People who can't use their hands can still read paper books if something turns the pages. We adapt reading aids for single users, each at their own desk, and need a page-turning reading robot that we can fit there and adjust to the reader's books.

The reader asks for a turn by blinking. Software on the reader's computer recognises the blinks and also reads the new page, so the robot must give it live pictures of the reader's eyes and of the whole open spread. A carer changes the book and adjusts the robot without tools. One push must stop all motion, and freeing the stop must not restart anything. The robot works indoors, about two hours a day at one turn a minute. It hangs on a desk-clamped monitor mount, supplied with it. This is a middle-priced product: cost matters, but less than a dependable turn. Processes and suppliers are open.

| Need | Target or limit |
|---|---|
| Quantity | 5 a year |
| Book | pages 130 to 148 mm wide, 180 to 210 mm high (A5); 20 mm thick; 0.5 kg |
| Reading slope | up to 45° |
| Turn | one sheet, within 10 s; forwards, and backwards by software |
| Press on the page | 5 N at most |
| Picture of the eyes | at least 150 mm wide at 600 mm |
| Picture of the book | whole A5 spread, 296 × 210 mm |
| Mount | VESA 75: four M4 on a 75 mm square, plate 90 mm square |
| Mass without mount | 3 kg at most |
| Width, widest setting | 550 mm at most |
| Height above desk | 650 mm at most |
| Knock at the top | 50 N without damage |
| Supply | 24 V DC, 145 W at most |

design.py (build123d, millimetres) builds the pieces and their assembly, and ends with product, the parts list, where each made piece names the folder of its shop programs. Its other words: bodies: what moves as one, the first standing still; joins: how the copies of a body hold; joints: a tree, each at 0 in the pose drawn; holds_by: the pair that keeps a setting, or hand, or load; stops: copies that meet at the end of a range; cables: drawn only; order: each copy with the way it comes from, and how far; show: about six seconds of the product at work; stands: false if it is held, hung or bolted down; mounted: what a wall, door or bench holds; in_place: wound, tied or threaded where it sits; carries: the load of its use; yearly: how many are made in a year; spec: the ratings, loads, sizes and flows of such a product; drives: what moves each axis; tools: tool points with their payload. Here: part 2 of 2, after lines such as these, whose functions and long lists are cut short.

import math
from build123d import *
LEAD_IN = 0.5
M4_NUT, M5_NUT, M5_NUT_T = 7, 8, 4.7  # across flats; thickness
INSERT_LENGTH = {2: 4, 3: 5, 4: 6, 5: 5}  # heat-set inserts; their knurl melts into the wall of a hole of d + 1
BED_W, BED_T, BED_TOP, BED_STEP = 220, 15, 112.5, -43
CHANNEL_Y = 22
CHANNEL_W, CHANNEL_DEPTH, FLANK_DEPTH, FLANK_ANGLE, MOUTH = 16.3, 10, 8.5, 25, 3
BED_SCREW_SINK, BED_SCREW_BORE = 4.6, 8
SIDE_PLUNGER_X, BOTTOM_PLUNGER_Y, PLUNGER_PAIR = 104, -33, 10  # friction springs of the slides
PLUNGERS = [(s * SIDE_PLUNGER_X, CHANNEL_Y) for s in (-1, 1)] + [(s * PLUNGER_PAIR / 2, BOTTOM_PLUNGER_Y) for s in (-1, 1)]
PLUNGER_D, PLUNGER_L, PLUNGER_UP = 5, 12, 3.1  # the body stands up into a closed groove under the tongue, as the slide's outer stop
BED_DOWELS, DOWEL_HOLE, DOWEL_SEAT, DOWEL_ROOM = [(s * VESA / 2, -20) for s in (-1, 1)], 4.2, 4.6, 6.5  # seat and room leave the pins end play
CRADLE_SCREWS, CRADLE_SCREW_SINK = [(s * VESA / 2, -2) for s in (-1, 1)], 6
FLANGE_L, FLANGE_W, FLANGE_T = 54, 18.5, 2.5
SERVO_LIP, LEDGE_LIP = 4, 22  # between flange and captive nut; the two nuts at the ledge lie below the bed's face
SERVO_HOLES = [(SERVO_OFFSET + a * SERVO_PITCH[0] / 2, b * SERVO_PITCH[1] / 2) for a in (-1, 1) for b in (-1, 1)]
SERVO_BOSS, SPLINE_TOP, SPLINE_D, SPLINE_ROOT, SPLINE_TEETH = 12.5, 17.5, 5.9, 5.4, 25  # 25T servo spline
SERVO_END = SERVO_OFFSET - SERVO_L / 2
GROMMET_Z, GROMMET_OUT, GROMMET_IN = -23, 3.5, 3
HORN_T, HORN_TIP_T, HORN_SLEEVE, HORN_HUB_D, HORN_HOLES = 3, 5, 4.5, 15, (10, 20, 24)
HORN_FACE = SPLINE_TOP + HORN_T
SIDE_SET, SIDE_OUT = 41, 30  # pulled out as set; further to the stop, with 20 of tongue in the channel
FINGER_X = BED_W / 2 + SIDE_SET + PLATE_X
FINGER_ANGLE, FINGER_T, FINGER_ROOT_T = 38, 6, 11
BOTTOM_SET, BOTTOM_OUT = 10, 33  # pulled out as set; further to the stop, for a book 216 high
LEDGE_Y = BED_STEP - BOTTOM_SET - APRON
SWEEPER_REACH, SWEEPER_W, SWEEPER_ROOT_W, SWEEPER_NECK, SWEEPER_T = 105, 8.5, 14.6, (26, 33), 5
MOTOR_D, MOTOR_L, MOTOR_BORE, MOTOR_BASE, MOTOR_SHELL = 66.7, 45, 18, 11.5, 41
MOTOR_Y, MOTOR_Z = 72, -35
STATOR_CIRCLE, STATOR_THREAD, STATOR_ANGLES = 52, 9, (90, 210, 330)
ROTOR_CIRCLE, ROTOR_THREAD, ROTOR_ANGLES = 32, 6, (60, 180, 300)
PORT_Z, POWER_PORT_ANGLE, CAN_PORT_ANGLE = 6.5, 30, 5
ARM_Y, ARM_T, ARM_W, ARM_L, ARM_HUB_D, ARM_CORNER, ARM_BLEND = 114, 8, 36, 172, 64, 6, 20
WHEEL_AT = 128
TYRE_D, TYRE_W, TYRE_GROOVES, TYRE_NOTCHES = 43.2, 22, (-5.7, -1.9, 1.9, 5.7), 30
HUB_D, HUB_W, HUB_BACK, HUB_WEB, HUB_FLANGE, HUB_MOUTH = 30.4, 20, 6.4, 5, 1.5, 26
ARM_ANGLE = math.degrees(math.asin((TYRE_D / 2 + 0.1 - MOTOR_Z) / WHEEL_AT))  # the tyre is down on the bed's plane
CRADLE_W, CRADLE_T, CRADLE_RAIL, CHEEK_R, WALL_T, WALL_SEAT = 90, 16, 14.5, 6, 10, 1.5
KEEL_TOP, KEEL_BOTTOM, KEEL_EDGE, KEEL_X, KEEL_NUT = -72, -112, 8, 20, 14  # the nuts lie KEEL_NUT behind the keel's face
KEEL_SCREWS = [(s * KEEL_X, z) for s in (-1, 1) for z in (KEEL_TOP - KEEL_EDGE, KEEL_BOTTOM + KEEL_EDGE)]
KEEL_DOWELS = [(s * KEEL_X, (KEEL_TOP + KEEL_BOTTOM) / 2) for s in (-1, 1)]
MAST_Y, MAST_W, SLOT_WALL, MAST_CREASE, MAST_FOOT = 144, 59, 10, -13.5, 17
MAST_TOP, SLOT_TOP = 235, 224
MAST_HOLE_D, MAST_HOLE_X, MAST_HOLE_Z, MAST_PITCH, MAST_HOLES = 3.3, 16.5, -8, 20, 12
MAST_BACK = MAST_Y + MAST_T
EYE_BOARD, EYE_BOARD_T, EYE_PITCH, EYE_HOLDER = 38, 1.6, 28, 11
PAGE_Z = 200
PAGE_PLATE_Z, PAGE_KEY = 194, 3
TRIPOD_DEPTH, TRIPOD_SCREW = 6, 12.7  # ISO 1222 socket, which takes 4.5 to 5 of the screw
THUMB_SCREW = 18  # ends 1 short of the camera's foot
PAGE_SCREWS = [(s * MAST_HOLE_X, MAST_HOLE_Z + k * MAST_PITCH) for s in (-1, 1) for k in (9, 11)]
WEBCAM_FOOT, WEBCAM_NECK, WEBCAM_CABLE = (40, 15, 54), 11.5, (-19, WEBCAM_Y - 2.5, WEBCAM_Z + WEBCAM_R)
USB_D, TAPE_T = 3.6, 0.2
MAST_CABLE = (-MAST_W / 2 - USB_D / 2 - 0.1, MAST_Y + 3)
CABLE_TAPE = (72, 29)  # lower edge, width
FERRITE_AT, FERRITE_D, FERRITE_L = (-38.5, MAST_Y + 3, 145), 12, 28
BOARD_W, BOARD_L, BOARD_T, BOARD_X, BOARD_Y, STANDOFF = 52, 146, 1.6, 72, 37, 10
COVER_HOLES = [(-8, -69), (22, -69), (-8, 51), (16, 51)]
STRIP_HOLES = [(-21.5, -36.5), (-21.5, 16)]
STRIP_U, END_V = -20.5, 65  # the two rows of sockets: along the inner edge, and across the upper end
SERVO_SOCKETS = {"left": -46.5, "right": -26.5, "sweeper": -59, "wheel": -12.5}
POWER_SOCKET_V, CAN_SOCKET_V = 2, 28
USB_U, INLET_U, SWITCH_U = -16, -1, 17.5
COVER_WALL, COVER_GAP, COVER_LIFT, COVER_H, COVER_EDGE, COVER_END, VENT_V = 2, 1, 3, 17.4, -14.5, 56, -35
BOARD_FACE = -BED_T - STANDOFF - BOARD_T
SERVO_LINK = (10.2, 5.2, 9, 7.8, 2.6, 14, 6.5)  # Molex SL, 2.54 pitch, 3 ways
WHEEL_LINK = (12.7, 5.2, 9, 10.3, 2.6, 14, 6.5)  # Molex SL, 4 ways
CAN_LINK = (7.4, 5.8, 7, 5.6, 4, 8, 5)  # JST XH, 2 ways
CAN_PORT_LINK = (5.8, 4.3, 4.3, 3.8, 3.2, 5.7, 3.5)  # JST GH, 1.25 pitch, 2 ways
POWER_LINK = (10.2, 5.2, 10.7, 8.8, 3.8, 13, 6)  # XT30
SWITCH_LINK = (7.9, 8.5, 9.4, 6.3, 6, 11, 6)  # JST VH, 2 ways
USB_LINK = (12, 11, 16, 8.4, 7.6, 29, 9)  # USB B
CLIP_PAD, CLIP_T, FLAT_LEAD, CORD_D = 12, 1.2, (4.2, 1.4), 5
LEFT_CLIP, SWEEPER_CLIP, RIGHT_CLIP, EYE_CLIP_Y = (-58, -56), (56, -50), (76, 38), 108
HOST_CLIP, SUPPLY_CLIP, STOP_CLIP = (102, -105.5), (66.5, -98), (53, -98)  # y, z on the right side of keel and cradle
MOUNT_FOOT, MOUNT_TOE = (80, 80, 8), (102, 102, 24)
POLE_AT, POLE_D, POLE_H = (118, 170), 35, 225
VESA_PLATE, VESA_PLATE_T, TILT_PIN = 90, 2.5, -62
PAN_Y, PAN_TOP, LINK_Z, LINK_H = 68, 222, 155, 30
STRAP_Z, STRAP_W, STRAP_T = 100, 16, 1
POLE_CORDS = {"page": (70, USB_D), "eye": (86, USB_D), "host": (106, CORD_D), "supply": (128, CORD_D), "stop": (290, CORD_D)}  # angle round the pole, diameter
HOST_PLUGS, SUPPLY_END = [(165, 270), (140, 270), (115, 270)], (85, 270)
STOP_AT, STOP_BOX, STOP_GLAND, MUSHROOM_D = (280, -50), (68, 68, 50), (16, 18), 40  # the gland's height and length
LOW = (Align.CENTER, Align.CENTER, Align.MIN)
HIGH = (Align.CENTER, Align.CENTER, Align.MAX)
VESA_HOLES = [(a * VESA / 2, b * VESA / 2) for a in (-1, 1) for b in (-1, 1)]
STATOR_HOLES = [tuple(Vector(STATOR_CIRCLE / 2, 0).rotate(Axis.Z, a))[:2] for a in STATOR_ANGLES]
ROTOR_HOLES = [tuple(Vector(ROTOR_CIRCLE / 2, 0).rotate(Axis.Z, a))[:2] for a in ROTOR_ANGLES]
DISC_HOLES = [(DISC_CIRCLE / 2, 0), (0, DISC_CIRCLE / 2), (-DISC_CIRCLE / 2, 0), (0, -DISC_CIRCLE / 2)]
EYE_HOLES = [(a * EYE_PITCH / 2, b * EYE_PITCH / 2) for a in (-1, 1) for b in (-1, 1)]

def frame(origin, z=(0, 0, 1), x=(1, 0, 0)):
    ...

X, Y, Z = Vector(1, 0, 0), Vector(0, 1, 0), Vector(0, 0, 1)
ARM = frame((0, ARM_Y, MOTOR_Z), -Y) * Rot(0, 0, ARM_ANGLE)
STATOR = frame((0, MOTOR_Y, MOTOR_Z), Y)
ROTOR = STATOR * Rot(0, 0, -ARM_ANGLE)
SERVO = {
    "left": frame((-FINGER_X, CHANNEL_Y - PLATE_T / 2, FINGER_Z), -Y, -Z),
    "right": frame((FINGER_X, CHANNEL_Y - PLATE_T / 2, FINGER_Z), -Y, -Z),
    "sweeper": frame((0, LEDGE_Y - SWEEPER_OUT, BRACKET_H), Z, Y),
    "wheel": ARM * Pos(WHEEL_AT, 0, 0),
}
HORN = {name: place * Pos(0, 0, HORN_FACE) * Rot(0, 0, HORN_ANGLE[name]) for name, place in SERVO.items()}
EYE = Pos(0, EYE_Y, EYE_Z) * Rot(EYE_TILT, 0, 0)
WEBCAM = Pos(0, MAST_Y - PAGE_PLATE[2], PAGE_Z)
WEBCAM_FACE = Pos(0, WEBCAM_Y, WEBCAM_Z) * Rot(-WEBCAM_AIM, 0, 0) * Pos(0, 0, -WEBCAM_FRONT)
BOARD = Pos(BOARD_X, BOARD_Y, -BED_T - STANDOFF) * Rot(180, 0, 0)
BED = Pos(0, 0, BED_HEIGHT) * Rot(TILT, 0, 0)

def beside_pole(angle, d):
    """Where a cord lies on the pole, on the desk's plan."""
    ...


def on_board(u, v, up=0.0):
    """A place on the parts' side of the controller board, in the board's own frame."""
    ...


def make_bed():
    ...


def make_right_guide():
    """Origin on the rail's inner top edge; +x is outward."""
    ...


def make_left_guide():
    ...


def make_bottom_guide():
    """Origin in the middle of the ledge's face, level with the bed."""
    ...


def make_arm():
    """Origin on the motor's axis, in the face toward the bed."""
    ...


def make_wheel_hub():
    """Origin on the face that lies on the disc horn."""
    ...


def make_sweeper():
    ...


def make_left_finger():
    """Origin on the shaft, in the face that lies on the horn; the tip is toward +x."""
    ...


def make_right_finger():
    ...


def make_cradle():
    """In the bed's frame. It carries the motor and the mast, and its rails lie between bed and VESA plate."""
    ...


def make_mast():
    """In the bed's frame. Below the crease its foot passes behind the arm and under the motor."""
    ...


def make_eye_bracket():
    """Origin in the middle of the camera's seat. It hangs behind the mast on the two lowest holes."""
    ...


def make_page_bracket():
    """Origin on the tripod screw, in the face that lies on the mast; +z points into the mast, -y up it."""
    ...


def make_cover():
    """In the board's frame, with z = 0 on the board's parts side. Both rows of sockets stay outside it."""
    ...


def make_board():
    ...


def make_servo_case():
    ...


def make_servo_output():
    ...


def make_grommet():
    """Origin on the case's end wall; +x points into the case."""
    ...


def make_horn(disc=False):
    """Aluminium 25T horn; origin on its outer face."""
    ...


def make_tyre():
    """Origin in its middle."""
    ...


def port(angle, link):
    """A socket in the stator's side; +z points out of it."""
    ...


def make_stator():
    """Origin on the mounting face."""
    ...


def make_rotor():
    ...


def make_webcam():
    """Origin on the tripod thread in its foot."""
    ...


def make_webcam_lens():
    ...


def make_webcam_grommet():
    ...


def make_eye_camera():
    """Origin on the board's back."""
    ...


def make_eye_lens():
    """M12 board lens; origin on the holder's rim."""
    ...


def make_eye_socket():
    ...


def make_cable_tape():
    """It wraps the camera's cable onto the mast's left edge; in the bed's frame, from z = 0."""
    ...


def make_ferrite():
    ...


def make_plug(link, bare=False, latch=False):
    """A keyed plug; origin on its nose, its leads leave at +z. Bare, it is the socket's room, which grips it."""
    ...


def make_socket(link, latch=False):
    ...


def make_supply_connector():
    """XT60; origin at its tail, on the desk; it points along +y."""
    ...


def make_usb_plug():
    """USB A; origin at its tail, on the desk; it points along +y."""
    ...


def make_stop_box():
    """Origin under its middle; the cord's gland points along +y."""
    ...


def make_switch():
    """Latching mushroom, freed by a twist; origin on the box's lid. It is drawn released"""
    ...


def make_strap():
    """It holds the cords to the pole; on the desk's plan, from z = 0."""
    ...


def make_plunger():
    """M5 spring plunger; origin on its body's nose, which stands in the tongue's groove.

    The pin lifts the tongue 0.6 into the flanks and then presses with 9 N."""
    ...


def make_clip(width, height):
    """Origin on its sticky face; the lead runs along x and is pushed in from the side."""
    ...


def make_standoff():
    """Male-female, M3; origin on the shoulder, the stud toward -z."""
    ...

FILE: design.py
def make_mount():
    """Desk clamp, pole, swing link and tilt head, in the desk's frame."""
    pole_x, pole_y = POLE_AT
    plate_z = -BED_T - CRADLE_T
    pin = (BED * Pos(0, 0, TILT_PIN)).position
    with BuildPart() as mount:
        with BuildSketch(), Locations(POLE_AT):
            RectangleRounded(*MOUNT_FOOT[:2], 6)
        extrude(amount=MOUNT_FOOT[2])
        chamfer(mount.edges().group_by(Axis.Z)[-1], 2)
        with Locations((*MOUNT_TOE[:2], 0)):
            Box(MOUNT_TOE[2], pole_y - MOUNT_TOE[1], MOUNT_FOOT[2] - 2, align=(Align.CENTER, Align.MIN, Align.MIN))
        # Pole and swing link
        with Locations((*POLE_AT, MOUNT_FOOT[2])):
            Cone(POLE_D / 2 + 6, POLE_D / 2 + 2, 16, align=LOW)
            Cylinder(POLE_D / 2, POLE_H - MOUNT_FOOT[2], align=LOW)
        with BuildSketch(Plane.XY.offset(LINK_Z)):
            with Locations(POLE_AT):
                Circle(POLE_D / 2 + 5)
            with Locations((0, PAN_Y)):
                Circle(15)
            SlotCenterPoint((pole_x / 2, (pole_y + PAN_Y) / 2), POLE_AT, 22)
        extrude(amount=LINK_H)
        # Tilt head and VESA plate
        with Locations((0, PAN_Y, LINK_Z + LINK_H)):
            Cylinder(13, PAN_TOP - LINK_Z - LINK_H, align=LOW)
        with BuildSketch(Plane.YZ):
            SlotCenterPoint(((pin.Y + PAN_Y) / 2, (pin.Z + PAN_TOP - 8) / 2), (pin.Y, pin.Z), 22)
        extrude(amount=10, both=True)
        with BuildSketch(*[Plane(BED * frame((s * 12, 0, TILT_PIN), X, Y)) for s in (-1, 1)]):
            Circle(13)
            Polygon((-13, 0), (13, 0), (20, plate_z - TILT_PIN - 1), (-20, plate_z - TILT_PIN - 1), align=None)
        extrude(amount=2, both=True)
        with BuildSketch(Plane(BED * Pos(0, 0, plate_z))):
            RectangleRounded(VESA_PLATE, VESA_PLATE, 6)
            with Locations(*VESA_HOLES):
                Circle(2.5, mode=Mode.SUBTRACT)
            with PolarLocations(VESA_PLATE / 2, 4):
                SlotOverall(38, 34, mode=Mode.SUBTRACT)
        extrude(amount=-VESA_PLATE_T)
    return mount.part


# ---------------------------------------------------------------- standard parts


def make_cap_screw(d, length):
    """ISO 4762."""
    head, key = {2: (3.8, 1.5), 3: (5.5, 2.5), 4: (7, 3)}[d]
    with BuildPart() as screw:
        Cylinder(head / 2, d, align=LOW)
        chamfer(screw.edges().group_by(Axis.Z)[-1], d / 10)
        Cylinder(d / 2, length, align=HIGH)
        chamfer(screw.edges().group_by(Axis.Z)[0], 0.12 * d)
        with BuildSketch(Plane.XY.offset(d)):
            RegularPolygon(key / 2, 6, major_radius=False)
        extrude(amount=-0.55 * d, mode=Mode.SUBTRACT)
    return screw.part


def make_button_screw(d, length, flange=False):
    """ISO 7380, and the same form in 1/4-20. With a flange, which is its washer: ISO 7380-2."""
    head, high, key = (1.75 if flange else 1.9) * d, 0.55 * d, {3: 2, 4: 2.5, 5: 3, 6.35: 4}[d]
    with BuildPart() as screw:
        with BuildSketch(Plane.XZ):
            with BuildLine():
                Polyline((0.39 * d, high), (0, high), (0, -length), (0.38 * d, -length), (d / 2, 0.12 * d - length), (d / 2, 0), (head / 2, 0), (head / 2, 0.15 * high))
                RadiusArc((head / 2, 0.15 * high), (0.39 * d, high), -1.1 * d)
            make_face()
        revolve(axis=Axis.Z)
        if flange:
            Cylinder({3: 6.9, 4: 9.4, 5: 11.8}[d] / 2, 0.2 * d, align=LOW)
        with BuildSketch(Plane.XY.offset(high)):
            RegularPolygon(key / 2, 6, major_radius=False)
        extrude(amount=-0.6 * high, mode=Mode.SUBTRACT)
    return screw.part


def make_thumb_screw():
    """M3 with a collar and a knurled head 12 across; the carer turns it by hand."""
    with BuildPart() as screw:
        Cylinder(3, 5, align=LOW)
        with Locations((0, 0, 5)):
            Cylinder(6, 2.5, align=LOW)
        chamfer(screw.edges().group_by(Axis.Z)[-1], LEAD_IN)
        Cylinder(1.5, THUMB_SCREW, align=HIGH)
        chamfer(screw.edges().group_by(Axis.Z)[0], 0.36)
    return screw.part


def make_lock_nut():
    """ISO 10511 M4."""
    with BuildPart() as nut:
        with BuildSketch():
            RegularPolygon(M4_NUT / 2, 6, major_radius=False)
        extrude(amount=3.2)
        with Locations((0, 0, 3.2)):
            Cone(3.3, 2.8, 1.8, align=LOW)
        Hole(2)
    return nut.part


def make_nut():
    """ISO 4032 M5."""
    with BuildPart() as nut:
        with BuildSketch():
            RegularPolygon(M5_NUT / 2, 6, major_radius=False)
        extrude(amount=M5_NUT_T)
        Hole(2.5)
    return nut.part


def make_insert(d):
    with BuildPart() as insert:
        Cylinder((d + 1) / 2, INSERT_LENGTH[d], align=HIGH)
        Hole(d / 2)
    return insert.part


def make_dowel(d, length):
    """ISO 2338."""
    with BuildPart() as dowel:
        Cylinder(d / 2, length, align=LOW)
        chamfer(dowel.edges().filter_by(GeomType.CIRCLE), d / 10)
    return dowel.part


# ---------------------------------------------------------------- places on the desk


def at(x, y, z, within=Location()):
    """A point of the bed's frame, or of a frame within it."""
    return list((BED * within * Pos(x, y, z)).position)


def way(x, y, z, within=Location()):
    return list(Vector(at(x, y, z, within)) - Vector(at(0, 0, 0, within)))


def spots(within, places, z=0.0):
    return [BED * within * Pos(x, y, z) for x, y in places]


def under_bed(places, z=-BED_T):
    return [BED * frame((x, y, z), -Z) for x, y in places]


def board_spots(places, up=0.0):
    return [BED * BOARD * on_board(u, v, up) for u, v in places]


def strip(v, up=0.0):
    return BED * BOARD * on_board(STRIP_U, v, up) * Rot(0, 0, 90)


def end_row(u, up=0.0):
    return BED * BOARD * on_board(u, END_V, up)


def seated(link):
    """How high a plug's nose stands in its socket."""
    return link[2] - link[6]


def plug_top(link):
    return BOARD_FACE - seated(link) - link[5]


FLANGE_SCREWS = {"Arm screw": (3, 10), "Stator screw": (4, 16), "Mast screw": (5, 30)}
LEVERS = ("left", "right", "sweeper")
FINGERS = ("left", "right")
SERVO_FIXINGS = [(place * Pos(x, y), LEDGE_LIP if name == "sweeper" and x > 0 else SERVO_LIP) for name, place in SERVO.items() for x, y in SERVO_HOLES]  # place, lip
POWER_PORT, CAN_PORT = STATOR * port(POWER_PORT_ANGLE, POWER_LINK), STATOR * port(CAN_PORT_ANGLE, CAN_PORT_LINK)
PAGE_BRACKET = frame((0, MAST_Y, PAGE_Z), Y)
WEBCAM_TAIL = WEBCAM * Pos(*WEBCAM_CABLE)
CLIPS = {
    "left": frame((*LEFT_CLIP, -BED_T), -Z),
    "sweeper": frame((*SWEEPER_CLIP, -BED_T), -Z, Y - X),
    "right": frame((*RIGHT_CLIP, BOARD_FACE - COVER_H), -Z, -X),
}
EYE_CLIP = frame((0, EYE_CLIP_Y, KEEL_BOTTOM), -Z, -Y)
CORD_CLIPS = {
    "host": frame((MAST_W / 2, *HOST_CLIP), X, -Z),
    "supply": frame((CRADLE_W / 2, *SUPPLY_CLIP), X, -Z),
    "stop": frame((CRADLE_W / 2, *STOP_CLIP), X, -Z),
}

if __name__ == "__main__":
    servo_case, servo_output, grommet, horn, lead_clip = make_servo_case(), make_servo_output(), make_grommet(), make_horn(), make_clip(*FLAT_LEAD)
    insert = {d: make_insert(d) for d in INSERT_LENGTH}
    cap = {size: make_cap_screw(*size) for size in ((2, 6), (3, 6), (3, 8), (3, 10), (3, 14), (3, 20), (3, 25), (4, 12), (4, 16), (4, 30), (4, 35))}
    flanged = {d: make_button_screw(d, length, flange=True) for d, length in FLANGE_SCREWS.values()}
    finger_screw, thumb_screw, lock_nut, nut, dowel = make_button_screw(3, 20), make_thumb_screw(), make_lock_nut(), make_nut(), make_dowel(4, 10)
    plunger, standoff, eye_socket, usb_plug, cord_clip = make_plunger(), make_standoff(), make_eye_socket(), make_usb_plug(), make_clip(CORD_D + 0.2, CORD_D + 0.2)
    servo_socket, servo_plug, power_socket, power_plug = make_socket(SERVO_LINK, latch=True), make_plug(SERVO_LINK, latch=True), make_socket(POWER_LINK), make_plug(POWER_LINK)
    assembly = Compound(children=[
        Location() * make_mount(),  # Monitor mount-1
        BED * make_bed(),  # Bed-1
        BED * make_cradle(),  # Cradle-1
        BED * make_mast(),  # Mast-1
        BED * frame((-BED_W / 2 - SIDE_SET, CHANNEL_Y, 0), Z, -X) * make_left_guide(),  # Left guide-1
        BED * frame((BED_W / 2 + SIDE_SET, CHANNEL_Y, 0)) * make_right_guide(),  # Right guide-1
        BED * Pos(0, LEDGE_Y, 0) * make_bottom_guide(),  # Bottom guide-1
        *[place * cap[4, 35] for place in spots(Location(), VESA_HOLES, -BED_SCREW_SINK)],  # Bed screw
        *[place * lock_nut for place in under_bed(VESA_HOLES, -BED_T - CRADLE_T - VESA_PLATE_T)],  # Bed nut
        *[place * dowel for place in spots(Location(), BED_DOWELS, -BED_T - DOWEL_SEAT)],  # Bed dowel
        *[place * insert[4] for place in under_bed(CRADLE_SCREWS)],  # Cradle insert
        *[place * cap[4, 16] for place in under_bed(CRADLE_SCREWS, CRADLE_SCREW_SINK - BED_T - CRADLE_T)],  # Cradle screw
        *[place * insert[5] for place in under_bed(PLUNGERS)],  # Plunger insert
        *[place * plunger for place in spots(Location(), PLUNGERS, PLUNGER_UP - CHANNEL_DEPTH)],  # Spring plunger
        BED * STATOR * make_stator(),  # Motor stator-1
        BED * ROTOR * make_rotor(),  # Motor rotor-1
        *[place * Rot(180, 0, 0) * flanged[4] for place in spots(STATOR, STATOR_HOLES, -WALL_T)],  # Stator screw
        BED * ARM * make_arm(),  # Arm-1
        *[place * flanged[3] for place in spots(ROTOR, ROTOR_HOLES, ARM_Y + ARM_T - MOTOR_Y)],  # Arm screw
        *[BED * SERVO[name] * servo_case for name in LEVERS],  # Servo case
        *[BED * HORN[name] * Pos(0, 0, -HORN_FACE) * servo_output for name in LEVERS],  # Servo output
        BED * SERVO["wheel"] * servo_case,  # Wheel servo case-1
        BED * SERVO["wheel"] * servo_output,  # Wheel servo output-1
        *[BED * place * Pos(SERVO_END, 0, GROMMET_Z) * grommet for place in SERVO.values()],  # Lead grommet
        *[BED * place * Pos(0, 0, -lip) * Rot(180, 0, 90) * lock_nut for place, lip in SERVO_FIXINGS],  # Servo nut
        *[BED * place * Pos(0, 0, FLANGE_T) * cap[4, 12] for place, lip in SERVO_FIXINGS if lip == SERVO_LIP],  # Servo screw
        *[BED * place * Pos(0, 0, FLANGE_T) * cap[4, 30] for place, lip in SERVO_FIXINGS if lip == LEDGE_LIP],  # Long servo screw
        *[BED * HORN[name] * horn for name in FINGERS],  # Finger horn
        BED * HORN["left"] * Rot(0, 0, 180) * make_left_finger(),  # Left finger-1
        BED * HORN["right"] * Rot(0, 0, 180) * make_right_finger(),  # Right finger-1
        *[BED * HORN[name] * Pos(0, 0, FINGER_ROOT_T) * finger_screw for name in FINGERS],  # Finger centre screw
        *[BED * HORN[name] * Pos(HORN_HOLES[0], 0, FINGER_ROOT_T) * cap[3, 14] for name in FINGERS],  # Finger screw
        BED * HORN["sweeper"] * horn,  # Sweeper horn-1
        BED * HORN["sweeper"] * make_sweeper(),  # Sweeper-1
        BED * HORN["sweeper"] * Pos(0, 0, SWEEPER_T) * cap[3, 14],  # Centre screw-1
        BED * HORN["sweeper"] * Pos(HORN_HOLES[2], 0, SWEEPER_T) * cap[3, 10],  # Sweeper screw-1
        BED * HORN["wheel"] * make_horn(disc=True),  # Wheel horn-1
        BED * HORN["wheel"] * make_wheel_hub(),  # Wheel hub-1
        BED * HORN["wheel"] * Pos(0, 0, HUB_WEB) * cap[3, 14],  # Centre screw-2
        *[place * cap[3, 8] for place in spots(HORN["wheel"], DISC_HOLES, HUB_WEB)],  # Hub screw
        BED * HORN["wheel"] * Pos(0, 0, HUB_W / 2 - HUB_BACK) * make_tyre(),  # Tyre-1
        *[BED * frame((x, MOTOR_Y + KEEL_NUT, z), Y) * nut for x, z in KEEL_SCREWS],  # Mast nut
        *[BED * frame((x, MOTOR_Y - WALL_T, z), -Y) * flanged[5] for x, z in KEEL_SCREWS],  # Mast screw
        *[BED * frame((x, MOTOR_Y - DOWEL_SEAT, z), Y) * dowel for x, z in KEEL_DOWELS],  # Mast dowel
        BED * EYE * make_eye_bracket(),  # Eye bracket-1
        *[BED * frame((s * MAST_HOLE_X, MAST_BACK, MAST_HOLE_Z), -Y) * insert[3] for s in (-1, 1)],  # Eye bracket insert
        *[BED * frame((s * MAST_HOLE_X, MAST_Y, MAST_HOLE_Z), -Y) * cap[3, 20] for s in (-1, 1)],  # Eye bracket screw
        BED * EYE * make_eye_camera(),  # Eye camera-1
        BED * EYE * Pos(0, 0, EYE_HOLDER) * make_eye_lens(),  # Eye camera lens-1
        *[place * eye_socket for place in spots(EYE, [(-8, 15), (8, 15)], EYE_BOARD_T)],  # Eye camera socket
        *[place * insert[2] for place in spots(EYE, EYE_HOLES)],  # Eye camera insert
        *[place * cap[2, 6] for place in spots(EYE, EYE_HOLES, EYE_BOARD_T)],  # Eye camera screw
        BED * PAGE_BRACKET * make_page_bracket(),  # Page bracket-1
        *[BED * frame((x, MAST_Y, z), Y) * insert[3] for x, z in PAGE_SCREWS],  # Page bracket insert
        *[BED * frame((x, MAST_BACK, z), Y) * thumb_screw for x, z in PAGE_SCREWS],  # Page bracket screw
        BED * WEBCAM * make_webcam(),  # Page camera-1
        BED * WEBCAM * WEBCAM_FACE * make_webcam_lens(),  # Page camera lens-1
        BED * WEBCAM_TAIL * make_webcam_grommet(),  # Page camera grommet-1
        BED * PAGE_BRACKET * Pos(0, 0, PAGE_KEY) * make_button_screw(6.35, TRIPOD_SCREW),  # Tripod screw-1
        BED * Pos(*FERRITE_AT) * make_ferrite(),  # Ferrite sleeve-1
        BED * Pos(0, 0, CABLE_TAPE[0]) * make_cable_tape(),  # Cable tape-1
        *[Pos(x, y, 0) * usb_plug for x, y in HOST_PLUGS],  # Host plug
        *[place * insert[3] for place in board_spots(COVER_HOLES + STRIP_HOLES, -BOARD_T - STANDOFF)],  # Standoff insert
        *[place * standoff for place in board_spots(COVER_HOLES + STRIP_HOLES, -BOARD_T - STANDOFF)],  # Standoff
        BED * BOARD * make_board(),  # Controller board-1
        *[place * cap[3, 6] for place in board_spots(STRIP_HOLES)],  # Board screw
        *[strip(SERVO_SOCKETS[name]) * servo_socket for name in LEVERS],  # Servo socket
        *[strip(SERVO_SOCKETS[name], seated(SERVO_LINK)) * servo_plug for name in LEVERS],  # Servo plug
        strip(SERVO_SOCKETS["wheel"]) * make_socket(WHEEL_LINK, latch=True),  # Wheel socket-1
        strip(SERVO_SOCKETS["wheel"], seated(WHEEL_LINK)) * make_plug(WHEEL_LINK, latch=True),  # Wheel plug-1
        strip(POWER_SOCKET_V) * power_socket,  # Motor socket-1
        strip(POWER_SOCKET_V, seated(POWER_LINK)) * power_plug,  # Motor plug-1
        BED * POWER_PORT * power_plug,  # Motor plug-2
        strip(CAN_SOCKET_V) * make_socket(CAN_LINK),  # CAN socket-1
        strip(CAN_SOCKET_V, seated(CAN_LINK)) * make_plug(CAN_LINK),  # CAN plug-1
        BED * CAN_PORT * make_plug(CAN_PORT_LINK),  # Motor CAN plug-1
        end_row(SWITCH_U) * make_socket(SWITCH_LINK),  # Switch socket-1
        end_row(SWITCH_U, seated(SWITCH_LINK)) * make_plug(SWITCH_LINK),  # Switch plug-1
        end_row(INLET_U) * power_socket,  # Supply socket-1
        end_row(INLET_U, seated(POWER_LINK)) * power_plug,  # Supply plug-1
        end_row(USB_U) * make_socket(USB_LINK),  # USB socket-1
        end_row(USB_U, seated(USB_LINK)) * make_plug(USB_LINK),  # USB plug-1
        BED * BOARD * on_board(0, 0) * make_cover(),  # Controller cover-1
        *[place * cap[3, 25] for place in board_spots(COVER_HOLES, COVER_H)],  # Cover screw
        Pos(*STOP_AT) * make_stop_box(),  # Stop box-1
        Pos(*STOP_AT, STOP_BOX[2]) * make_switch(),  # Stop switch-1
        Pos(*SUPPLY_END) * make_supply_connector(),  # Supply connector-1
        Pos(0, 0, STRAP_Z) * make_strap(),  # Pole strap-1
        *[BED * place * cord_clip for place in CORD_CLIPS.values()],  # Cord clip
        *[BED * place * lead_clip for place in CLIPS.values()],  # Lead clip
        BED * EYE_CLIP * make_clip(USB_D + 0.2, USB_D + 0.2),  # Cable clip-1
    ])


def copies(piece, count, first=1):
    return [f"{piece}-{k}" for k in range(first, first + count)]


def servo_fixings(name):
    """The nuts, screws and grommet of one servo; the pair at its lead end comes first."""
    k = list(SERVO).index(name)
    short = iter(copies("Servo screw", len(SERVO_FIXINGS)))
    long = iter(copies("Long servo screw", 2))
    screws = [next(short if lip == SERVO_LIP else long) for _, lip in SERVO_FIXINGS]
    return copies("Servo nut", 4, 4 * k + 1), screws[4 * k:4 * k + 4], [f"Lead grommet-{k + 1}"]


def put(names, direction, travel, within=Location()):
    return {"put": [names] if isinstance(names, str) else names, "from": way(*direction, within), "travel": travel}


def servo_as_sold(name, case, output):
    return {"group": f"{name} servo", "steps": [{"put": [case, output]}, put(servo_fixings(name)[2], -X, 8, SERVO[name])]}


def fit_servo(name, carrier):
    """The servo goes straight in with its grommet, after its lead; the two nuts at that end pass between grommet and seat."""
    nuts, screws, _ = servo_fixings(name)
    place = SERVO[name]
    return [{"put": [carrier]}, put(f"@{name} servo", Z, 35, place), {"put": nuts[:2], "path": [way(0, 0, -7, place), way(-15, 0, 0, place)]},
            put(nuts[2:], -Z, 30, place), put(screws, Z, 32, place)]


def fit_finger(k, name):
    place = SERVO[name]
    return fit_servo(name, f"{name.capitalize()} guide-1") + [
        put(f"Finger horn-{k}", Z, 10, place), put(f"{name.capitalize()} finger-1", Z, 10, place), put([f"Finger centre screw-{k}", f"Finger screw-{k}"], Z, 25, place)]


def female(d, pitch, start, end):
    return {"male": False, "d": d, "pitch": pitch, "from": list(start), "to": list(end)}


def male(d, pitch, start, end):
    return {**female(d, pitch, start, end), "male": True}


def wires(colours, d, points):
    """Wires side by side. Each point: body, place, heading (or None), and the direction in which the wires lie abreast."""
    places = [Vector(p[1]) for p in points]
    headings = [Vector(p[2]) if p[2] else (places[k + 1] - places[k]).normalized() + (places[k] - places[k - 1]).normalized() for k, p in enumerate(points)]
    shifts = [(k - (len(colours) - 1) / 2) * (d + 0.05) for k in range(len(colours))]
    cables = []
    for colour, shift in zip(colours, shifts):
        through = []
        for (body, _, _, abreast), place, heading in zip(points, places, headings):
            heading = heading.normalized()
            across = (Vector(abreast) - heading * Vector(abreast).dot(heading)).normalized() if shift else Vector()
            through.append([body, at(*(place + across * shift)), way(*heading)])
        cables.append({"d": d, "finish": f"{colour} plastic", "through": through})
    return cables


def local(place, x, y, z):
    return (place * Pos(x, y, z)).position


def heading_in(place, x, y, z):
    return local(place, x, y, z) - place.position


def desk(x, y, z):
    return local(BED.inverse(), x, y, z)


def servo_lead(name, body, points):
    """From the servo's grommet, through the given points, up into its plug."""
    place, x, y, top = SERVO[name], BOARD_X + STRIP_U, BOARD_Y + SERVO_SOCKETS[name], plug_top(SERVO_LINK)
    start = (body, local(place, SERVO_END - GROMMET_OUT, 0, GROMMET_Z), heading_in(place, -1, 0, 0), points[0][3])
    colours = ("#5a2d16", "#c8321e", "#f59a32") + ("yellow",) * (name == "wheel")
    return wires(colours, 1.2, [start, *points, ("frame", (x, y, top - 2), Z, points[-1][3]), ("frame", (x, y, top), Z, points[-1][3])])


def through_clip(place, height):
    return [("frame", local(place, x, 0, CLIP_T + height / 2), heading_in(place, 1, 0, 0), heading_in(place, 0, -1, 0)) for x in (-4, 4)]


def finger_loop(s, body):
    """Over the back of the servo, and down behind the rail."""
    return [(body, (s * FINGER_X, 46, 45), Y, -X), (body, (s * 170, 52.5, 36), None, -X), (body, (s * 167.5, 53, 14), None, -X), (body, (s * 166, 49, -9), None, -X)]


def motor_lead(colours, d, place, port_link, link, v, points):
    start = ("frame", local(place, 0, 0, port_link[5]), heading_in(place, 0, 0, 1), Y)
    return wires(colours, d, [start, *points, ("frame", (BOARD_X + STRIP_U, BOARD_Y + v, plug_top(link)), Z, X)])


def on_desk(x, y, z, heading=None):
    """A cord's point and heading, given in the desk's frame."""
    return desk(x, y, z), heading and heading_in(BED.inverse(), *heading)


def cord(name, before, after):
    """A round cord: the points before the pole, the strap there, and the points after it."""
    x, y, _ = beside_pole(*POLE_CORDS[name])
    strap = [on_desk(x, y, z, -Z) for z in (STRAP_Z + STRAP_W + 4, STRAP_Z - 4)]
    return wires(("black",), POLE_CORDS[name][1], [("frame", place, heading, X) for place, heading in (*before, *strap, *after)])


def board_cord(name, u, link, before, after):
    """From its plug in the board's upper end, through its clip, and in a slack loop to the pole."""
    clip = [point[1:3] for point in through_clip(CORD_CLIPS[name], CORD_D + 0.2)]
    return cord(name, [((BOARD_X + u, BOARD_Y + END_V, plug_top(link)), -Z), *clip, *before], after)


def to_plug(x, y):
    """Down over the mount's foot, into a plug that lies on the desk."""
    return [on_desk((x + POLE_AT[0]) / 2, POLE_AT[1] + 42, 36), on_desk(x, y - 10, 4, Y), on_desk(x, y, 4, Y)]


ARM_UP, ARM_IN = heading_in(ARM, 0, 1, 0), heading_in(ARM, -1, 0, 0)
BLUE, BLACK = "#5fa3ee plastic", "black plastic"
SERVO_NAME = "servo MG996R, metal gears, 6 V 2.5 A stall, 1.0 N m"
WHEEL_SERVO_NAME = "continuous-rotation servo with angle feedback wire, MG996R size, 6 V 2.5 A stall, 1.0 N m"
STOP_NAME = "emergency stop switch in its box, latching mushroom 40, one NC contact 24 V 10 A"
MOTOR_NAME = "gimbal motor GM6020 with driver and encoder, 24 V 1.6 A, 1.2 N m"
WEBCAM_NAME = "USB webcam 1080p with 100 degree lens and clip foot, 5 V 1 W"
EYE_NAME = "USB board camera 38 x 38 with M12 lens, 5 V 0.6 W"

SPLINE_THREAD = [female(3, 0.5, (0, 0, SPLINE_TOP), (0, 0, SPLINE_TOP - 9))]
HORN_THREADS = [female(3, 0.5, (r, 0, 0), (r, 0, -depth)) for r, depth in zip(HORN_HOLES, (HORN_T, HORN_TIP_T, HORN_TIP_T))]
PRINTS = {"Bed": BLUE, "Cradle": BLUE, "Mast": BLUE, "Left guide": BLUE, "Right guide": BLUE, "Bottom guide": BLUE, "Arm": BLUE, "Sweeper": BLUE, "Eye bracket": BLUE, "Page bracket": BLUE,
          "Controller cover": BLUE, "Left finger": BLACK, "Right finger": BLACK, "Wheel hub": BLACK}
SCREWS = {"Bed screw": "ISO4762 M4x35", "Cradle screw": "ISO4762 M4x16", "Servo screw": "ISO4762 M4x12", "Long servo screw": "ISO4762 M4x30",
          "Finger centre screw": "ISO7380 M3x20", "Finger screw": "ISO4762 M3x14", "Centre screw": "ISO4762 M3x14", "Sweeper screw": "ISO4762 M3x10",
          "Hub screw": "ISO4762 M3x8", "Eye bracket screw": "ISO4762 M3x20", "Eye camera screw": "ISO4762 M2x6",
          "Board screw": "ISO4762 M3x6", "Cover screw": "ISO4762 M3x25"}
PITCH, FLANGE_SCREW_GRAMS = {3: 0.5, 4: 0.7, 5: 0.8}, {3: 0.8, 4: 2, 5: 5.3}
INSERTS = {"Cradle insert": 4, "Plunger insert": 5, "Eye bracket insert": 3, "Eye camera insert": 2, "Page bracket insert": 3, "Standoff insert": 3}
INSERTS_IN = {"Bed-1": copies("Cradle insert", 2) + copies("Plunger insert", 4) + copies("Standoff insert", 6),
              "Eye bracket-1": copies("Eye bracket insert", 2) + copies("Eye camera insert", 4), "Page bracket-1": copies("Page bracket insert", 4)}
SERVO_CASES, SERVO_OUTPUTS = copies("Servo case", 3) + ["Wheel servo case-1"], copies("Servo output", 3) + ["Wheel servo output-1"]
SOCKETS = copies("Servo socket", 3) + [f"{kind} socket-1" for kind in ("Wheel", "Motor", "CAN", "Switch", "Supply", "USB")]
PLUGS = [socket.replace("socket", "plug") for socket in SOCKETS]
SERVO_DRIVE = {"rated": 0.3, "peak": 1.0, "speed": 350, "brake": False}

PAGE_W, STACK, FINGER_DOWN, FINGER_UP = 135, 8, -26, 50
ARM_DOWN = round(math.degrees(math.asin((TYRE_D / 2 + STACK - MOTOR_Z) / WHEEL_AT)) - ARM_ANGLE)
FEED = round(math.degrees((PAGE_W - WHEEL_AT * math.cos(math.radians(ARM_ANGLE + ARM_DOWN))) / (TYRE_D / 2)))  # brings the sheet's edge to the nip

product = {
    "name": "Page-turning reading robot",
    "yearly": 5,
    "pieces": {
        **{name: {"folder": name.lower().replace(" ", "_"), "material": "PLA" if name == "Mast" else "PETG", "finish": finish} for name, finish in PRINTS.items()},
        "Controller board": {"folder": "controller_board", "material": "FR4", "finish": "green plastic"},
        **{name: {"bought": size, "finish": "blackened steel"} for name, size in SCREWS.items()},
        **{name: {"bought": f"INSERT M{d}x{INSERT_LENGTH[d]}"} for name, d in INSERTS.items()},
        "Bed nut": {"bought": "ISO10511 M4"},
        "Bed dowel": {"bought": "ISO2338 4x10"},
        "Mast dowel": {"bought": "ISO2338 4x10"},
        "Servo nut": {"bought": "ISO10511 M4"},
        "Mast nut": {"bought": "ISO4032 M5"},
        "Page bracket screw": {"bought": "knurled thumb screw M3 x 18, head 12", "material": "steel", "finish": "blackened steel", "grams": 4.3, "threads": [male(3, 0.5, (0, 0, 0), (0, 0, -THUMB_SCREW))]},
        **{name: {"bought": f"flanged button head screw M{d} x {length}, hex socket, with locking patch", "material": "steel", "finish": "blackened steel", "grams": FLANGE_SCREW_GRAMS[d],
                  "threads": [male(d, PITCH[d], (0, 0, 0), (0, 0, -length))]} for name, (d, length) in FLANGE_SCREWS.items()},
        "Tripod screw": {"bought": "button head screw 1/4-20 x 1/2", "material": "steel", "finish": "blackened steel", "grams": 4.5, "threads": [male(6.35, 1.27, (0, 0, 0), (0, 0, -TRIPOD_SCREW))]},
        "Spring plunger": {"bought": "spring plunger screw M5 x 12, slotted, with thread lock and acetal pin, stroke 2, 5 to 13 N", "material": "steel", "finish": "blackened steel", "grams": 1.2, "threads": [male(5, 0.8, (0, 0, 0), (0, 0, -PLUNGER_L))]},
        "Standoff": {"bought": "hex standoff M3 x 10, male-female", "material": "brass", "finish": "brass", "grams": 2,
                     "threads": [male(3, 0.5, (0, 0, 0), (0, 0, -5)), female(3, 0.5, (0, 0, STANDOFF), (0, 0, STANDOFF - 7))]},
        "Monitor mount": {"bought": "monitor mount with desk clamp and tilt head, VESA 75", "material": "steel", "finish": "black paint", "grams": 1200},
        "Motor stator": {"bought": MOTOR_NAME, "material": "aluminium", "finish": "dark grey paint", "grams": 290, "threads": [female(4, 0.7, (x, y, 0), (x, y, STATOR_THREAD)) for x, y in STATOR_HOLES]},
        "Motor rotor": {"bought": MOTOR_NAME, "material": "aluminium", "finish": "black paint", "grams": 178, "threads": [female(3, 0.5, (x, y, MOTOR_L), (x, y, MOTOR_L - ROTOR_THREAD)) for x, y in ROTOR_HOLES]},
        "Servo case": {"bought": SERVO_NAME, "material": "ABS", "finish": BLACK, "grams": 52.5},
        "Servo output": {"bought": SERVO_NAME, "material": "brass", "finish": "brass", "grams": 2.5, "threads": SPLINE_THREAD},
        "Wheel servo case": {"bought": WHEEL_SERVO_NAME, "material": "ABS", "finish": BLACK, "grams": 52.5},
        "Wheel servo output": {"bought": WHEEL_SERVO_NAME, "material": "brass", "finish": "brass", "grams": 2.5, "threads": SPLINE_THREAD},
        "Lead grommet": {"bought": "lead grommet 7 x 4, supplied on its servo", "material": "rubber", "finish": "black rubber", "grams": 0.2},
        "Finger horn": {"bought": "horn 25T, single arm, bright", "material": "aluminium", "finish": "aluminium", "grams": 3, "threads": HORN_THREADS},
        "Sweeper horn": {"bought": "horn 25T, single arm, red anodised", "material": "aluminium", "finish": "#b0202a paint", "grams": 3, "threads": HORN_THREADS},
        "Wheel horn": {"bought": "horn 25T, disc 20", "material": "aluminium", "finish": "aluminium", "grams": 3, "threads": [female(3, 0.5, (x, y, 0), (x, y, -HORN_T)) for x, y in DISC_HOLES]},
        "Tyre": {"bought": "model tyre 43.2 x 22", "material": "rubber", "finish": "black rubber", "grams": 11},
        "Page camera": {"bought": WEBCAM_NAME, "material": "ABS", "finish": "#6f6a72 paint", "grams": 82, "threads": [female(6.35, 1.27, (0, 0, 0), (0, -TRIPOD_DEPTH, 0))]},
        "Page camera lens": {"bought": WEBCAM_NAME, "material": "glass", "finish": BLACK, "grams": 2},
        "Page camera grommet": {"bought": WEBCAM_NAME, "material": "rubber", "finish": "black rubber", "grams": 1},
        "Eye camera": {"bought": EYE_NAME, "material": "FR4", "finish": BLACK, "grams": 9, "threads": [female(12, 0.5, (0, 0, EYE_HOLDER), (0, 0, EYE_HOLDER - 5))]},
        "Eye camera lens": {"bought": EYE_NAME, "material": "glass", "finish": "blackened steel", "grams": 4, "threads": [male(12, 0.5, (0, 0, 0), (0, 0, -5))]},
        "Eye camera socket": {"bought": EYE_NAME, "material": "PA6", "finish": "#e6dcc0 plastic", "grams": 0.1},
        "Ferrite sleeve": {"bought": "moulded ferrite sleeve 12 x 28", "material": "ferrite", "finish": BLACK, "grams": 9},
        "Cable tape": {"bought": "PVC tape 29 wide", "material": "PVC", "finish": BLACK, "grams": 0.3},
        "Lead clip": {"bought": "stick-on clip for flat lead 4 wide", "material": "PA6", "finish": BLACK, "grams": 0.3},
        "Cable clip": {"bought": "stick-on clip for round cable 3.6", "material": "PA6", "finish": BLACK, "grams": 0.4},
        "Cord clip": {"bought": "stick-on clip for round cable 5", "material": "PA6", "finish": BLACK, "grams": 0.5},
        "Pole strap": {"bought": "hook-and-loop strap 16 wide", "material": "fabric", "finish": BLACK, "grams": 1.5},
        "Host plug": {"bought": "USB A plug, moulded on its cable", "material": "PVC", "finish": BLACK, "grams": 5},
        "Servo socket": {"bought": "shrouded header Molex SL, 3 ways, 2.54, 3 A", "material": "PA6", "finish": BLACK, "grams": 0.6},
        "Servo plug": {"bought": "keyed plug Molex SL, 3 ways, 2.54, 3 A", "material": "PA6", "finish": BLACK, "grams": 0.5},
        "Wheel socket": {"bought": "shrouded header Molex SL, 4 ways, 2.54, 3 A", "material": "PA6", "finish": BLACK, "grams": 0.7},
        "Wheel plug": {"bought": "keyed plug Molex SL, 4 ways, 2.54, 3 A", "material": "PA6", "finish": BLACK, "grams": 0.6},
        "Motor socket": {"bought": "board socket XT30, female, 15 A", "material": "PA6", "finish": "yellow plastic", "grams": 1},
        "Motor plug": {"bought": "plug XT30, 15 A", "material": "PA6", "finish": "yellow plastic", "grams": 1},
        "CAN socket": {"bought": "header JST XH, 2 ways", "material": "PA6", "finish": "white plastic", "grams": 0.3},
        "CAN plug": {"bought": "plug JST XH, 2 ways", "material": "PA6", "finish": "white plastic", "grams": 0.2},
        "Motor CAN plug": {"bought": "plug JST GH, 2 ways", "material": "PA6", "finish": "white plastic", "grams": 0.1},
        "Switch socket": {"bought": "header JST VH, 2 ways, 10 A", "material": "PA6", "finish": "white plastic", "grams": 0.8},
        "Switch plug": {"bought": "plug JST VH, 2 ways, 10 A", "material": "PA6", "finish": "white plastic", "grams": 0.6},
        "Supply socket": {"bought": "board socket XT30, male, 24 V 15 A", "material": "PA6", "finish": "yellow plastic", "grams": 1},
        "Supply plug": {"bought": "plug XT30, female, 24 V 15 A", "material": "PA6", "finish": "yellow plastic", "grams": 1},
        "Supply connector": {"bought": "plug XT60, male, 24 V 30 A", "material": "PA6", "finish": "yellow plastic", "grams": 4},
        "USB socket": {"bought": "board socket USB B, upright", "material": "brass", "finish": "nickel", "grams": 3},
        "USB plug": {"bought": "USB B plug, moulded on its cable", "material": "PVC", "finish": BLACK, "grams": 5},
        "Stop box": {"bought": STOP_NAME, "material": "ABS", "finish": "yellow plastic", "grams": 90},
        "Stop switch": {"bought": STOP_NAME, "material": "ABS", "finish": "red plastic", "grams": 20},
    },
    "bodies": {
        "frame": ["Bed-1"],
        "arm": ["Arm-1", "Motor rotor-1", "Wheel servo case-1", *copies("Arm screw", 3), *sum(servo_fixings("wheel"), [])],
        "wheel": ["Wheel hub-1", "Tyre-1", "Wheel horn-1", "Wheel servo output-1", "Centre screw-2", *copies("Hub screw", 4)],
        "left guide": ["Left guide-1", "Servo case-1", *sum(servo_fixings("left"), [])],
        "left finger": ["Left finger-1", "Finger horn-1", "Servo output-1", "Finger centre screw-1", "Finger screw-1"],
        "right guide": ["Right guide-1", "Servo case-2", *sum(servo_fixings("right"), [])],
        "right finger": ["Right finger-1", "Finger horn-2", "Servo output-2", "Finger centre screw-2", "Finger screw-2"],
        "bottom guide": ["Bottom guide-1", "Servo case-3", *sum(servo_fixings("sweeper"), [])],
        "sweeper": ["Sweeper-1", "Sweeper horn-1", "Servo output-3", "Centre screw-1", "Sweeper screw-1"],
    },
    # Screws that turn with an axis, and those of the stator and the mast, have a nylon locking patch.
    "joins": [
        # The inserts are melted in, and hold by their knurl
        *[[insert_copy, carrier, "press"] for carrier, inserts in INSERTS_IN.items() for insert_copy in inserts],
        ["Tyre-1", "Wheel hub-1", "press"],
        # Each grommet is caught in its servo's case as sold
        *[[rubber, case, "press"] for rubber, case in zip(copies("Lead grommet", 4), SERVO_CASES)],
        ["Cable tape-1", "Mast-1", "glue"],
        *[[clip, carrier, "glue"] for clip, carrier in zip(copies("Lead clip", 3) + ["Cable clip-1"], ("Bed-1", "Bed-1", "Controller cover-1", "Mast-1"))],
        *[[clip, carrier, "glue"] for clip, carrier in zip(copies("Cord clip", 3), ("Mast-1", "Cradle-1", "Cradle-1"))],
        ["Pole strap-1", "Monitor mount-1", "tie"],
        *[[socket, "Controller board-1", "solder"] for socket in SOCKETS],
        # The plugs hold by their latches and contacts as sold
        *[[plug, socket, "press"] for plug, socket in zip(PLUGS, SOCKETS)],
        *[[plug, "Motor stator-1", "press"] for plug in ("Motor plug-2", "Motor CAN plug-1")],
        *[[socket, "Eye camera-1", "solder"] for socket in copies("Eye camera socket", 2)],
    ],
    # The arm swings from the bed's plane on the right to the same on the left. The fingers reach down to the bed's face.
    "joints": [
        {"name": "arm", "type": "hinge", "on": "frame", "moves": "arm", "at": at(0, 0, 0, ARM), "axis": way(*-Y), "range": [0, round(180 - 2 * ARM_ANGLE)]},
        {"name": "wheel", "type": "hinge", "on": "arm", "moves": "wheel", "at": at(0, 0, SERVO_BOSS, SERVO["wheel"]), "axis": way(*Y)},
        {"name": "left slide", "type": "slide", "on": "frame", "moves": "left guide", "at": at(*PLUNGERS[0], -5), "axis": way(*-X), "range": [-SIDE_SET, SIDE_OUT],
         "holds_by": ["Spring plunger-1", "Left guide-1"]},
        {"name": "right slide", "type": "slide", "on": "frame", "moves": "right guide", "at": at(*PLUNGERS[1], -5), "axis": way(*X), "range": [-SIDE_SET, SIDE_OUT],
         "holds_by": ["Spring plunger-2", "Right guide-1"]},
        {"name": "bottom slide", "type": "slide", "on": "frame", "moves": "bottom guide", "at": at(0, BOTTOM_PLUNGER_Y, -5), "axis": way(*-Y), "range": [-BOTTOM_SET, BOTTOM_OUT],
         "holds_by": ["Spring plunger-3", "Bottom guide-1"]},
        {"name": "left finger", "type": "hinge", "on": "left guide", "moves": "left finger", "at": at(0, 0, SERVO_BOSS, SERVO["left"]), "axis": way(*-Y), "range": [-36, 54]},
        {"name": "right finger", "type": "hinge", "on": "right guide", "moves": "right finger", "at": at(0, 0, SERVO_BOSS, SERVO["right"]), "axis": way(*Y), "range": [-36, 54]},
        {"name": "sweeper", "type": "hinge", "on": "bottom guide", "moves": "sweeper", "at": at(0, 0, SERVO_BOSS, SERVO["sweeper"]), "axis": way(*Z), "range": [0, 180]},
    ],
    "stops": [
        {"joint": "left slide", "at": -SIDE_SET, "between": ["Left guide-1", "Bed-1"]},
        {"joint": "right slide", "at": -SIDE_SET, "between": ["Right guide-1", "Bed-1"]},
        {"joint": "bottom slide", "at": -BOTTOM_SET, "between": ["Bottom guide-1", "Bed-1"]},
        {"joint": "left slide", "at": SIDE_OUT, "between": ["Left guide-1", "Spring plunger-1"]},
        {"joint": "right slide", "at": SIDE_OUT, "between": ["Right guide-1", "Spring plunger-2"]},
        {"joint": "bottom slide", "at": BOTTOM_OUT, "between": ["Bottom guide-1", "Spring plunger-3"]},
    ],
    # The ratings are the motors'. In use the controller holds the arm to 120 degrees a second and 0.5 N m, of which 0.1 N m may press on the page with the wheel at rest and none while it feeds,
    # and lowers each finger only until its current reaches 0.45 A, about 3 N or 0.15 N m, whatever the stack's height.
    "drives": [
        {"joint": "arm", "by": ["Motor stator-1", "Motor rotor-1"], "rated": 1.2, "peak": 2.2, "speed": 1900, "brake": False},
        {"joint": "wheel", "by": ["Wheel servo case-1", "Wheel servo output-1"], **SERVO_DRIVE, "speed": 330},
        *[{"joint": joint, "by": [f"Servo case-{k}", f"Servo output-{k}"], **SERVO_DRIVE} for k, joint in enumerate(("left finger", "right finger", "sweeper"), 1)],
    ],
    "tools": [
        {"on": "Tyre-1", "at": at(0, 0, HUB_W / 2 - HUB_BACK, HORN["wheel"]), "payload_kg": 0.1},
        {"on": "Sweeper-1", "at": at(SWEEPER_REACH - 5, 0, 0, HORN["sweeper"]), "payload_kg": 0.02},
        {"on": "Left finger-1", "at": at(-48, 25, FINGER_T / 2, HORN["left"]), "payload_kg": 0.1},
        {"on": "Right finger-1", "at": at(-48, -25, FINGER_T / 2, HORN["right"]), "payload_kg": 0.1},
    ],
    # Rails:
    #   24 V, 9 A from an outside supply, by keyed plugs and a 7 A fuse; all five drives stalled take 5.9 A.
    #     The drives' share passes the stop switch, which cuts all five, and then the transistor Q1. The controller reads the stop and
    #     drops Q1 with it, so that freeing the stop starts nothing until the host gives a new start.
    #   6 V A, 5 A, step-down converter U1: sweeper and left finger servos, 2.5 A each at stall, each behind its own 2.5 A fuse.
    #   6 V B, 5 A, step-down converter U3: right finger and wheel servos, likewise.
    #   3.3 V, 1 A, step-down module U5 ahead of the stop: controller, current amplifiers, CAN transceiver and serial adapter.
    #   5 V, 0.5 A each, from the host's USB ports: the two cameras.
    # Leads:
    #   Arm motor, with its own driver and encoder: 24 V, 3 A peak, by the red and black XT30 pair; commands and angle by the CAN pair.
    #   Finger and sweeper servos, each with its own bridge and potentiometer: a three-wire lead (ground, 6 V, pulse). A shunt gives each finger's current.
    #     Each is lengthened or cut to suit and given a latching plug, and hangs with slack for the whole slide.
    #   Wheel servo: the same three wires and a fourth with its angle, which meters the feed; they run through the motor's bore.
    #   Stop switch and supply: two cores of 1 mm2 each. These cords and the host's are clipped to cradle or keel and strapped to the pole.
    #   There is no brake, fan or limit switch.
    "cables": [
        *servo_lead("left", "left guide", finger_loop(-1, "left guide") + [
            ("left guide", (-158, 41, -22), None, -X - Y), ("left guide", (-134, 17, -23), (1, -1, -0.2), -X - Y), ("frame", (-100, -14, -72), (1, -1, 0), -X - Y), ("frame", (-80, -46, -32), None, -X - Y),
            *[(*point[:3], -Y) for point in through_clip(CLIPS["left"], FLAT_LEAD[1])],
            ("frame", (0, -55, -30), X, -Y), ("frame", (27, -40, -51), None, X - Y), ("frame", (40, -14, -58), None, -Y)]),
        *servo_lead("right", "right guide", finger_loop(1, "right guide") + [
            ("right guide", (164, 38, -26), None, -X + Y), ("right guide", (160, 32, -44), -Z, Y), ("frame", (130, 36, -92), -X, Y), ("frame", (100, 38, -62), None, Y),
            *[(*point[:3], Y) for point in through_clip(CLIPS["right"], FLAT_LEAD[1])], ("frame", (64, 27, -52), None, Y - X), ("frame", (58, 14, -56), None, Y)]),
        *servo_lead("sweeper", "bottom guide", [
            ("bottom guide", (0.5, -132, -3), None, X), ("bottom guide", (13, -144, -8), X, Y), ("bottom guide", (25.5, -133, -14), Y, -X), ("bottom guide", (24.5, -111, -15), None, -X),
            ("bottom guide", (20, -90, -20), (-0.1, 1, -0.7), -X), ("frame", (42, -76, -56), X, Y), ("frame", (68, -68, -32), None, -X),
            *[(*point[:3], -X - Y) for point in through_clip(CLIPS["sweeper"], FLAT_LEAD[1])], ("frame", (47, -43, -30), None, -X - Y), ("frame", (48, -35, -52), None, -X - Y)]),
        *servo_lead("wheel", "arm", [
            ("arm", local(ARM, 103, 6, -15), None, ARM_UP), ("arm", local(ARM, 88, 14, -10.5), ARM_IN, ARM_UP), ("arm", local(ARM, 44, 15, -10), ARM_IN, ARM_UP),
            ("arm", local(ARM, 19, 0.5, -10.5), ARM_IN, ARM_UP), ("arm", local(ARM, 7, 0, -10.5), ARM_IN, ARM_UP), ("arm", local(ARM, 0, 0, -3), -Y, ARM_UP),
            ("frame", (0, MOTOR_Y - WALL_T, MOTOR_Z), -Y, Z), ("frame", (8, 46, -44), None, Z + Y), ("frame", (39, 24.5, -57), X, Y)]),
        *motor_lead(("red", "black"), 1.8, POWER_PORT, POWER_LINK, POWER_LINK, POWER_SOCKET_V, [("frame", (47, 78, -61), None, X + Y), ("frame", (51, 56, -62), -Y, X)]),
        *motor_lead(("white", "blue"), 1.1, CAN_PORT, CAN_PORT_LINK, CAN_LINK, CAN_SOCKET_V, [("frame", (45, 80, -42), None, Y - X), ("frame", (51, 72, -47), -Y, X)]),
        *cord("page", [
            (local(WEBCAM_TAIL, 0, 0, 6), Z), ((-27, 108, 245), None), ((-35, 128, 259), Y), ((-39, 147, 235), -Z), ((*FERRITE_AT[:2], FERRITE_AT[2] + FERRITE_L), -Z), (FERRITE_AT, -Z),
            ((*MAST_CABLE, sum(CABLE_TAPE) + 2), -Z), ((*MAST_CABLE, CABLE_TAPE[0] - 2), -Z), ((-33.5, 147, 35), None), ((-33, 152, -5), None), ((-28, 166, -45), None), ((-5, 168, -105), None),
            on_desk(108, 208, 190)], to_plug(*HOST_PLUGS[0])),
        *cord("eye", [
            (local(EYE, 0, -6, -6), heading_in(EYE, 0, 0, -1)), ((0, 184, -64), None), ((0, 144, -106), None), *[point[1:3] for point in through_clip(EYE_CLIP, USB_D + 0.2)], ((8, 86, -132), None),
            on_desk(50, 186, 200), on_desk(104, 200, 170)], to_plug(*HOST_PLUGS[1])),
        *board_cord("host", USB_U, USB_LINK, [on_desk(55, 182, 222), on_desk(84, 192, 170)], to_plug(*HOST_PLUGS[2])),
        *board_cord("supply", INLET_U, POWER_LINK, [on_desk(54, 150, 208), on_desk(76, 180, 160)], to_plug(*SUPPLY_END)),
        *board_cord("stop", SWITCH_U, SWITCH_LINK, [on_desk(66, 124, 208), on_desk(110, 125, 170)], [
            on_desk(140, 135, 40), on_desk(200, 105, CORD_D / 2, (2, -1, 0)), on_desk(STOP_AT[0] - 10, 50, 6), on_desk(STOP_AT[0], STOP_AT[1] + STOP_BOX[1] / 2 + STOP_GLAND[1], STOP_GLAND[0], -Y)]),
    ],
    "order": [
        {"put": ["Monitor mount-1"]},
        *[servo_as_sold(*parts) for parts in zip(SERVO, SERVO_CASES, SERVO_OUTPUTS)],
        {"group": "left guide", "steps": fit_finger(1, "left")},
        {"group": "right guide", "steps": fit_finger(2, "right")},
        {"group": "bottom guide", "steps": fit_servo("sweeper", "Bottom guide-1") + [
            put("Sweeper horn-1", Z, 10), put("Sweeper-1", Z, 10), put(["Centre screw-1", "Sweeper screw-1"], Z, 15)]},
        {"group": "arm", "steps": fit_servo("wheel", "Arm-1") + [
            put("Wheel horn-1", -Y, 10), put("Wheel hub-1", -Y, 15), put(["Centre screw-2", *copies("Hub screw", 4)], -Y, 25), put("Tyre-1", -Y, 25)]},
        {"group": "eye camera", "steps": [
            {"put": ["Eye bracket-1"]}, put(copies("Eye bracket insert", 2), -Y, 10), put(copies("Eye camera insert", 4), -Z, 10, EYE),
            {"put": ["Eye camera-1", "Eye camera lens-1", *copies("Eye camera socket", 2)], "path": [way(0, 0, 7, EYE), way(0, 20, 0, EYE), way(0, 0, 30, EYE)]}, put(copies("Eye camera screw", 4), Z, 10, EYE)]},
        {"group": "page camera", "steps": [
            {"put": ["Page bracket-1"]}, put(copies("Page bracket insert", 4), Y, 10), put(["Page camera-1", "Page camera lens-1", "Page camera grommet-1"], -Y, 10), put("Tripod screw-1", Y, 20)]},
        {"group": "mast", "steps": [
            {"put": ["Mast-1"]}, put(copies("Mast nut", 2), -X, 18), put(copies("Mast nut", 2, 3), X, 18), put("@eye camera", Y, 10), put(copies("Eye bracket screw", 2), -Y, 22),
            put("@page camera", -Y, 15), put(copies("Page bracket screw", 4), Y, 20)]},
        {"group": "controller", "steps": [{"put": ["Controller board-1"]}, put(SOCKETS, -Z, 15)]},
        {"group": "bed", "steps": [
            {"put": ["Bed-1"]}, put(INSERTS_IN["Bed-1"], -Z, 10), put("@left guide", -X, 55), put("@right guide", X, 55), put("@bottom guide", -Y, 80),
            put(copies("Spring plunger", 4) + copies("Standoff", 6), -Z, 15),
            put("@controller", -Z, 15), put(copies("Board screw", 2), -Z, 10), put("Controller cover-1", -Z, 35), put(copies("Cover screw", 4), -Z, 30)]},
        {"group": "reader", "steps": [
            {"put": ["Cradle-1"]}, put(["Motor stator-1", "Motor rotor-1"], Y, 10), put(copies("Stator screw", 3), -Y, 130), put(copies("Mast dowel", 2), Y, 10),
            put("Motor plug-2", Z, 10, POWER_PORT), put("Motor CAN plug-1", Z, 10, CAN_PORT),
            put(copies("Bed dowel", 2), Z, 10), put("@bed", Z, 60), put(copies("Cradle screw", 2), -Z, 25),
            put("@arm", Y, 45), put(copies("Arm screw", 3), Y, 15), put("@mast", Y, 60), put(copies("Mast screw", 4), -Y, 35)]},
        put("@reader", Z, 100), put(copies("Bed screw", 4), Z, 40), put(copies("Bed nut", 4), -Z, 12),
        put(PLUGS, -Z, 12), put([*copies("Lead clip", 3), "Cable clip-1"], -Z, 10), put(copies("Cord clip", 3), X, 10),
        # The ferrite and the plugs come moulded on their cables
        put("Ferrite sleeve-1", -X, 20), {"put": ["Cable tape-1", "Pole strap-1"], "in_place": "wound"},
        {"put": [*copies("Host plug", 3), "Supply connector-1"], "from": [0, 0, 1], "travel": 20},
        {"put": ["Stop box-1", "Stop switch-1"], "from": [0, 0, 1], "travel": 20},
    ],
    "show": [
        # The slides are set by hand, so that the fingers land in the margins
        {"move": {"left slide": 5, "right slide": 5, "bottom slide": 20, "arm": 25}, "seconds": 0.8},
        {"move": {"left finger": FINGER_DOWN, "right finger": FINGER_DOWN, "arm": ARM_DOWN}, "seconds": 0.6},
        # The tyre draws the top sheet out from under the right finger, which then pins the sheets beneath
        {"move": {"right finger": 0}, "seconds": 0.2},
        {"move": {"wheel": FEED - 12}, "seconds": 0.5, "steady": True},
        {"move": {"right finger": FINGER_DOWN}, "seconds": 0.2},
        # The sheet's edge leaves the nip and starts up the tread; the tyre rises off the stack and rolls the edge onto its top
        {"move": {"wheel": FEED + 30}, "seconds": 0.3, "steady": True},
        {"move": {"arm": ARM_DOWN + 2}, "seconds": 0.1},
        {"move": {"wheel": FEED + 150}, "seconds": 0.5, "steady": True},
        # The arm stands the sheet nearly upright, so that the sweeper enters well under it on any stack, and carries it over
        {"move": {"arm": 45, "left finger": FINGER_UP}, "seconds": 0.6},
        {"move": {"sweeper": 180}, "seconds": 1.0},
        {"move": {"left finger": FINGER_DOWN}, "seconds": 0.4},
        {"move": {"sweeper": 0, "arm": 25}, "seconds": 0.8},
        # Two pictures for the software to join: the tyre holds first the right page, then the left, while that side's finger lifts
        {"move": {"arm": ARM_DOWN}, "seconds": 0.4},
        {"move": {"right finger": FINGER_UP}, "seconds": 0.4},
        {"move": {"right finger": FINGER_DOWN}, "seconds": 0.4},
        {"move": {"arm": round(180 - 2 * ARM_ANGLE) - ARM_DOWN}, "seconds": 1.6},
        {"move": {"left finger": FINGER_UP}, "seconds": 0.4},
        {"move": {"left finger": FINGER_DOWN}, "seconds": 0.4},
        {"move": {"arm": 25}, "seconds": 1.4},
    ],
    "carries": [{"on": ["Bed-1", "Bottom guide-1"], "newtons": 5}],
    "stands": False,
    "mounted": ["Monitor mount-1"],
    "spec": {"grams": 3150, "volts": 24, "watts": 145, "mates": [["Bed-1", "VESA 75"]],
             # Stalled drives, and a knock on the mast
             "loads": [{"joint": "arm", "newton_metres": 2.2}, *[{"joint": joint, "newton_metres": SERVO_DRIVE["peak"]} for joint in ("sweeper", "left finger", "right finger")],
                       {"on": "Mast-1", "newtons": 50, "way": way(*Y), "at": at(0, MAST_Y, MAST_TOP - 5)}]},
}
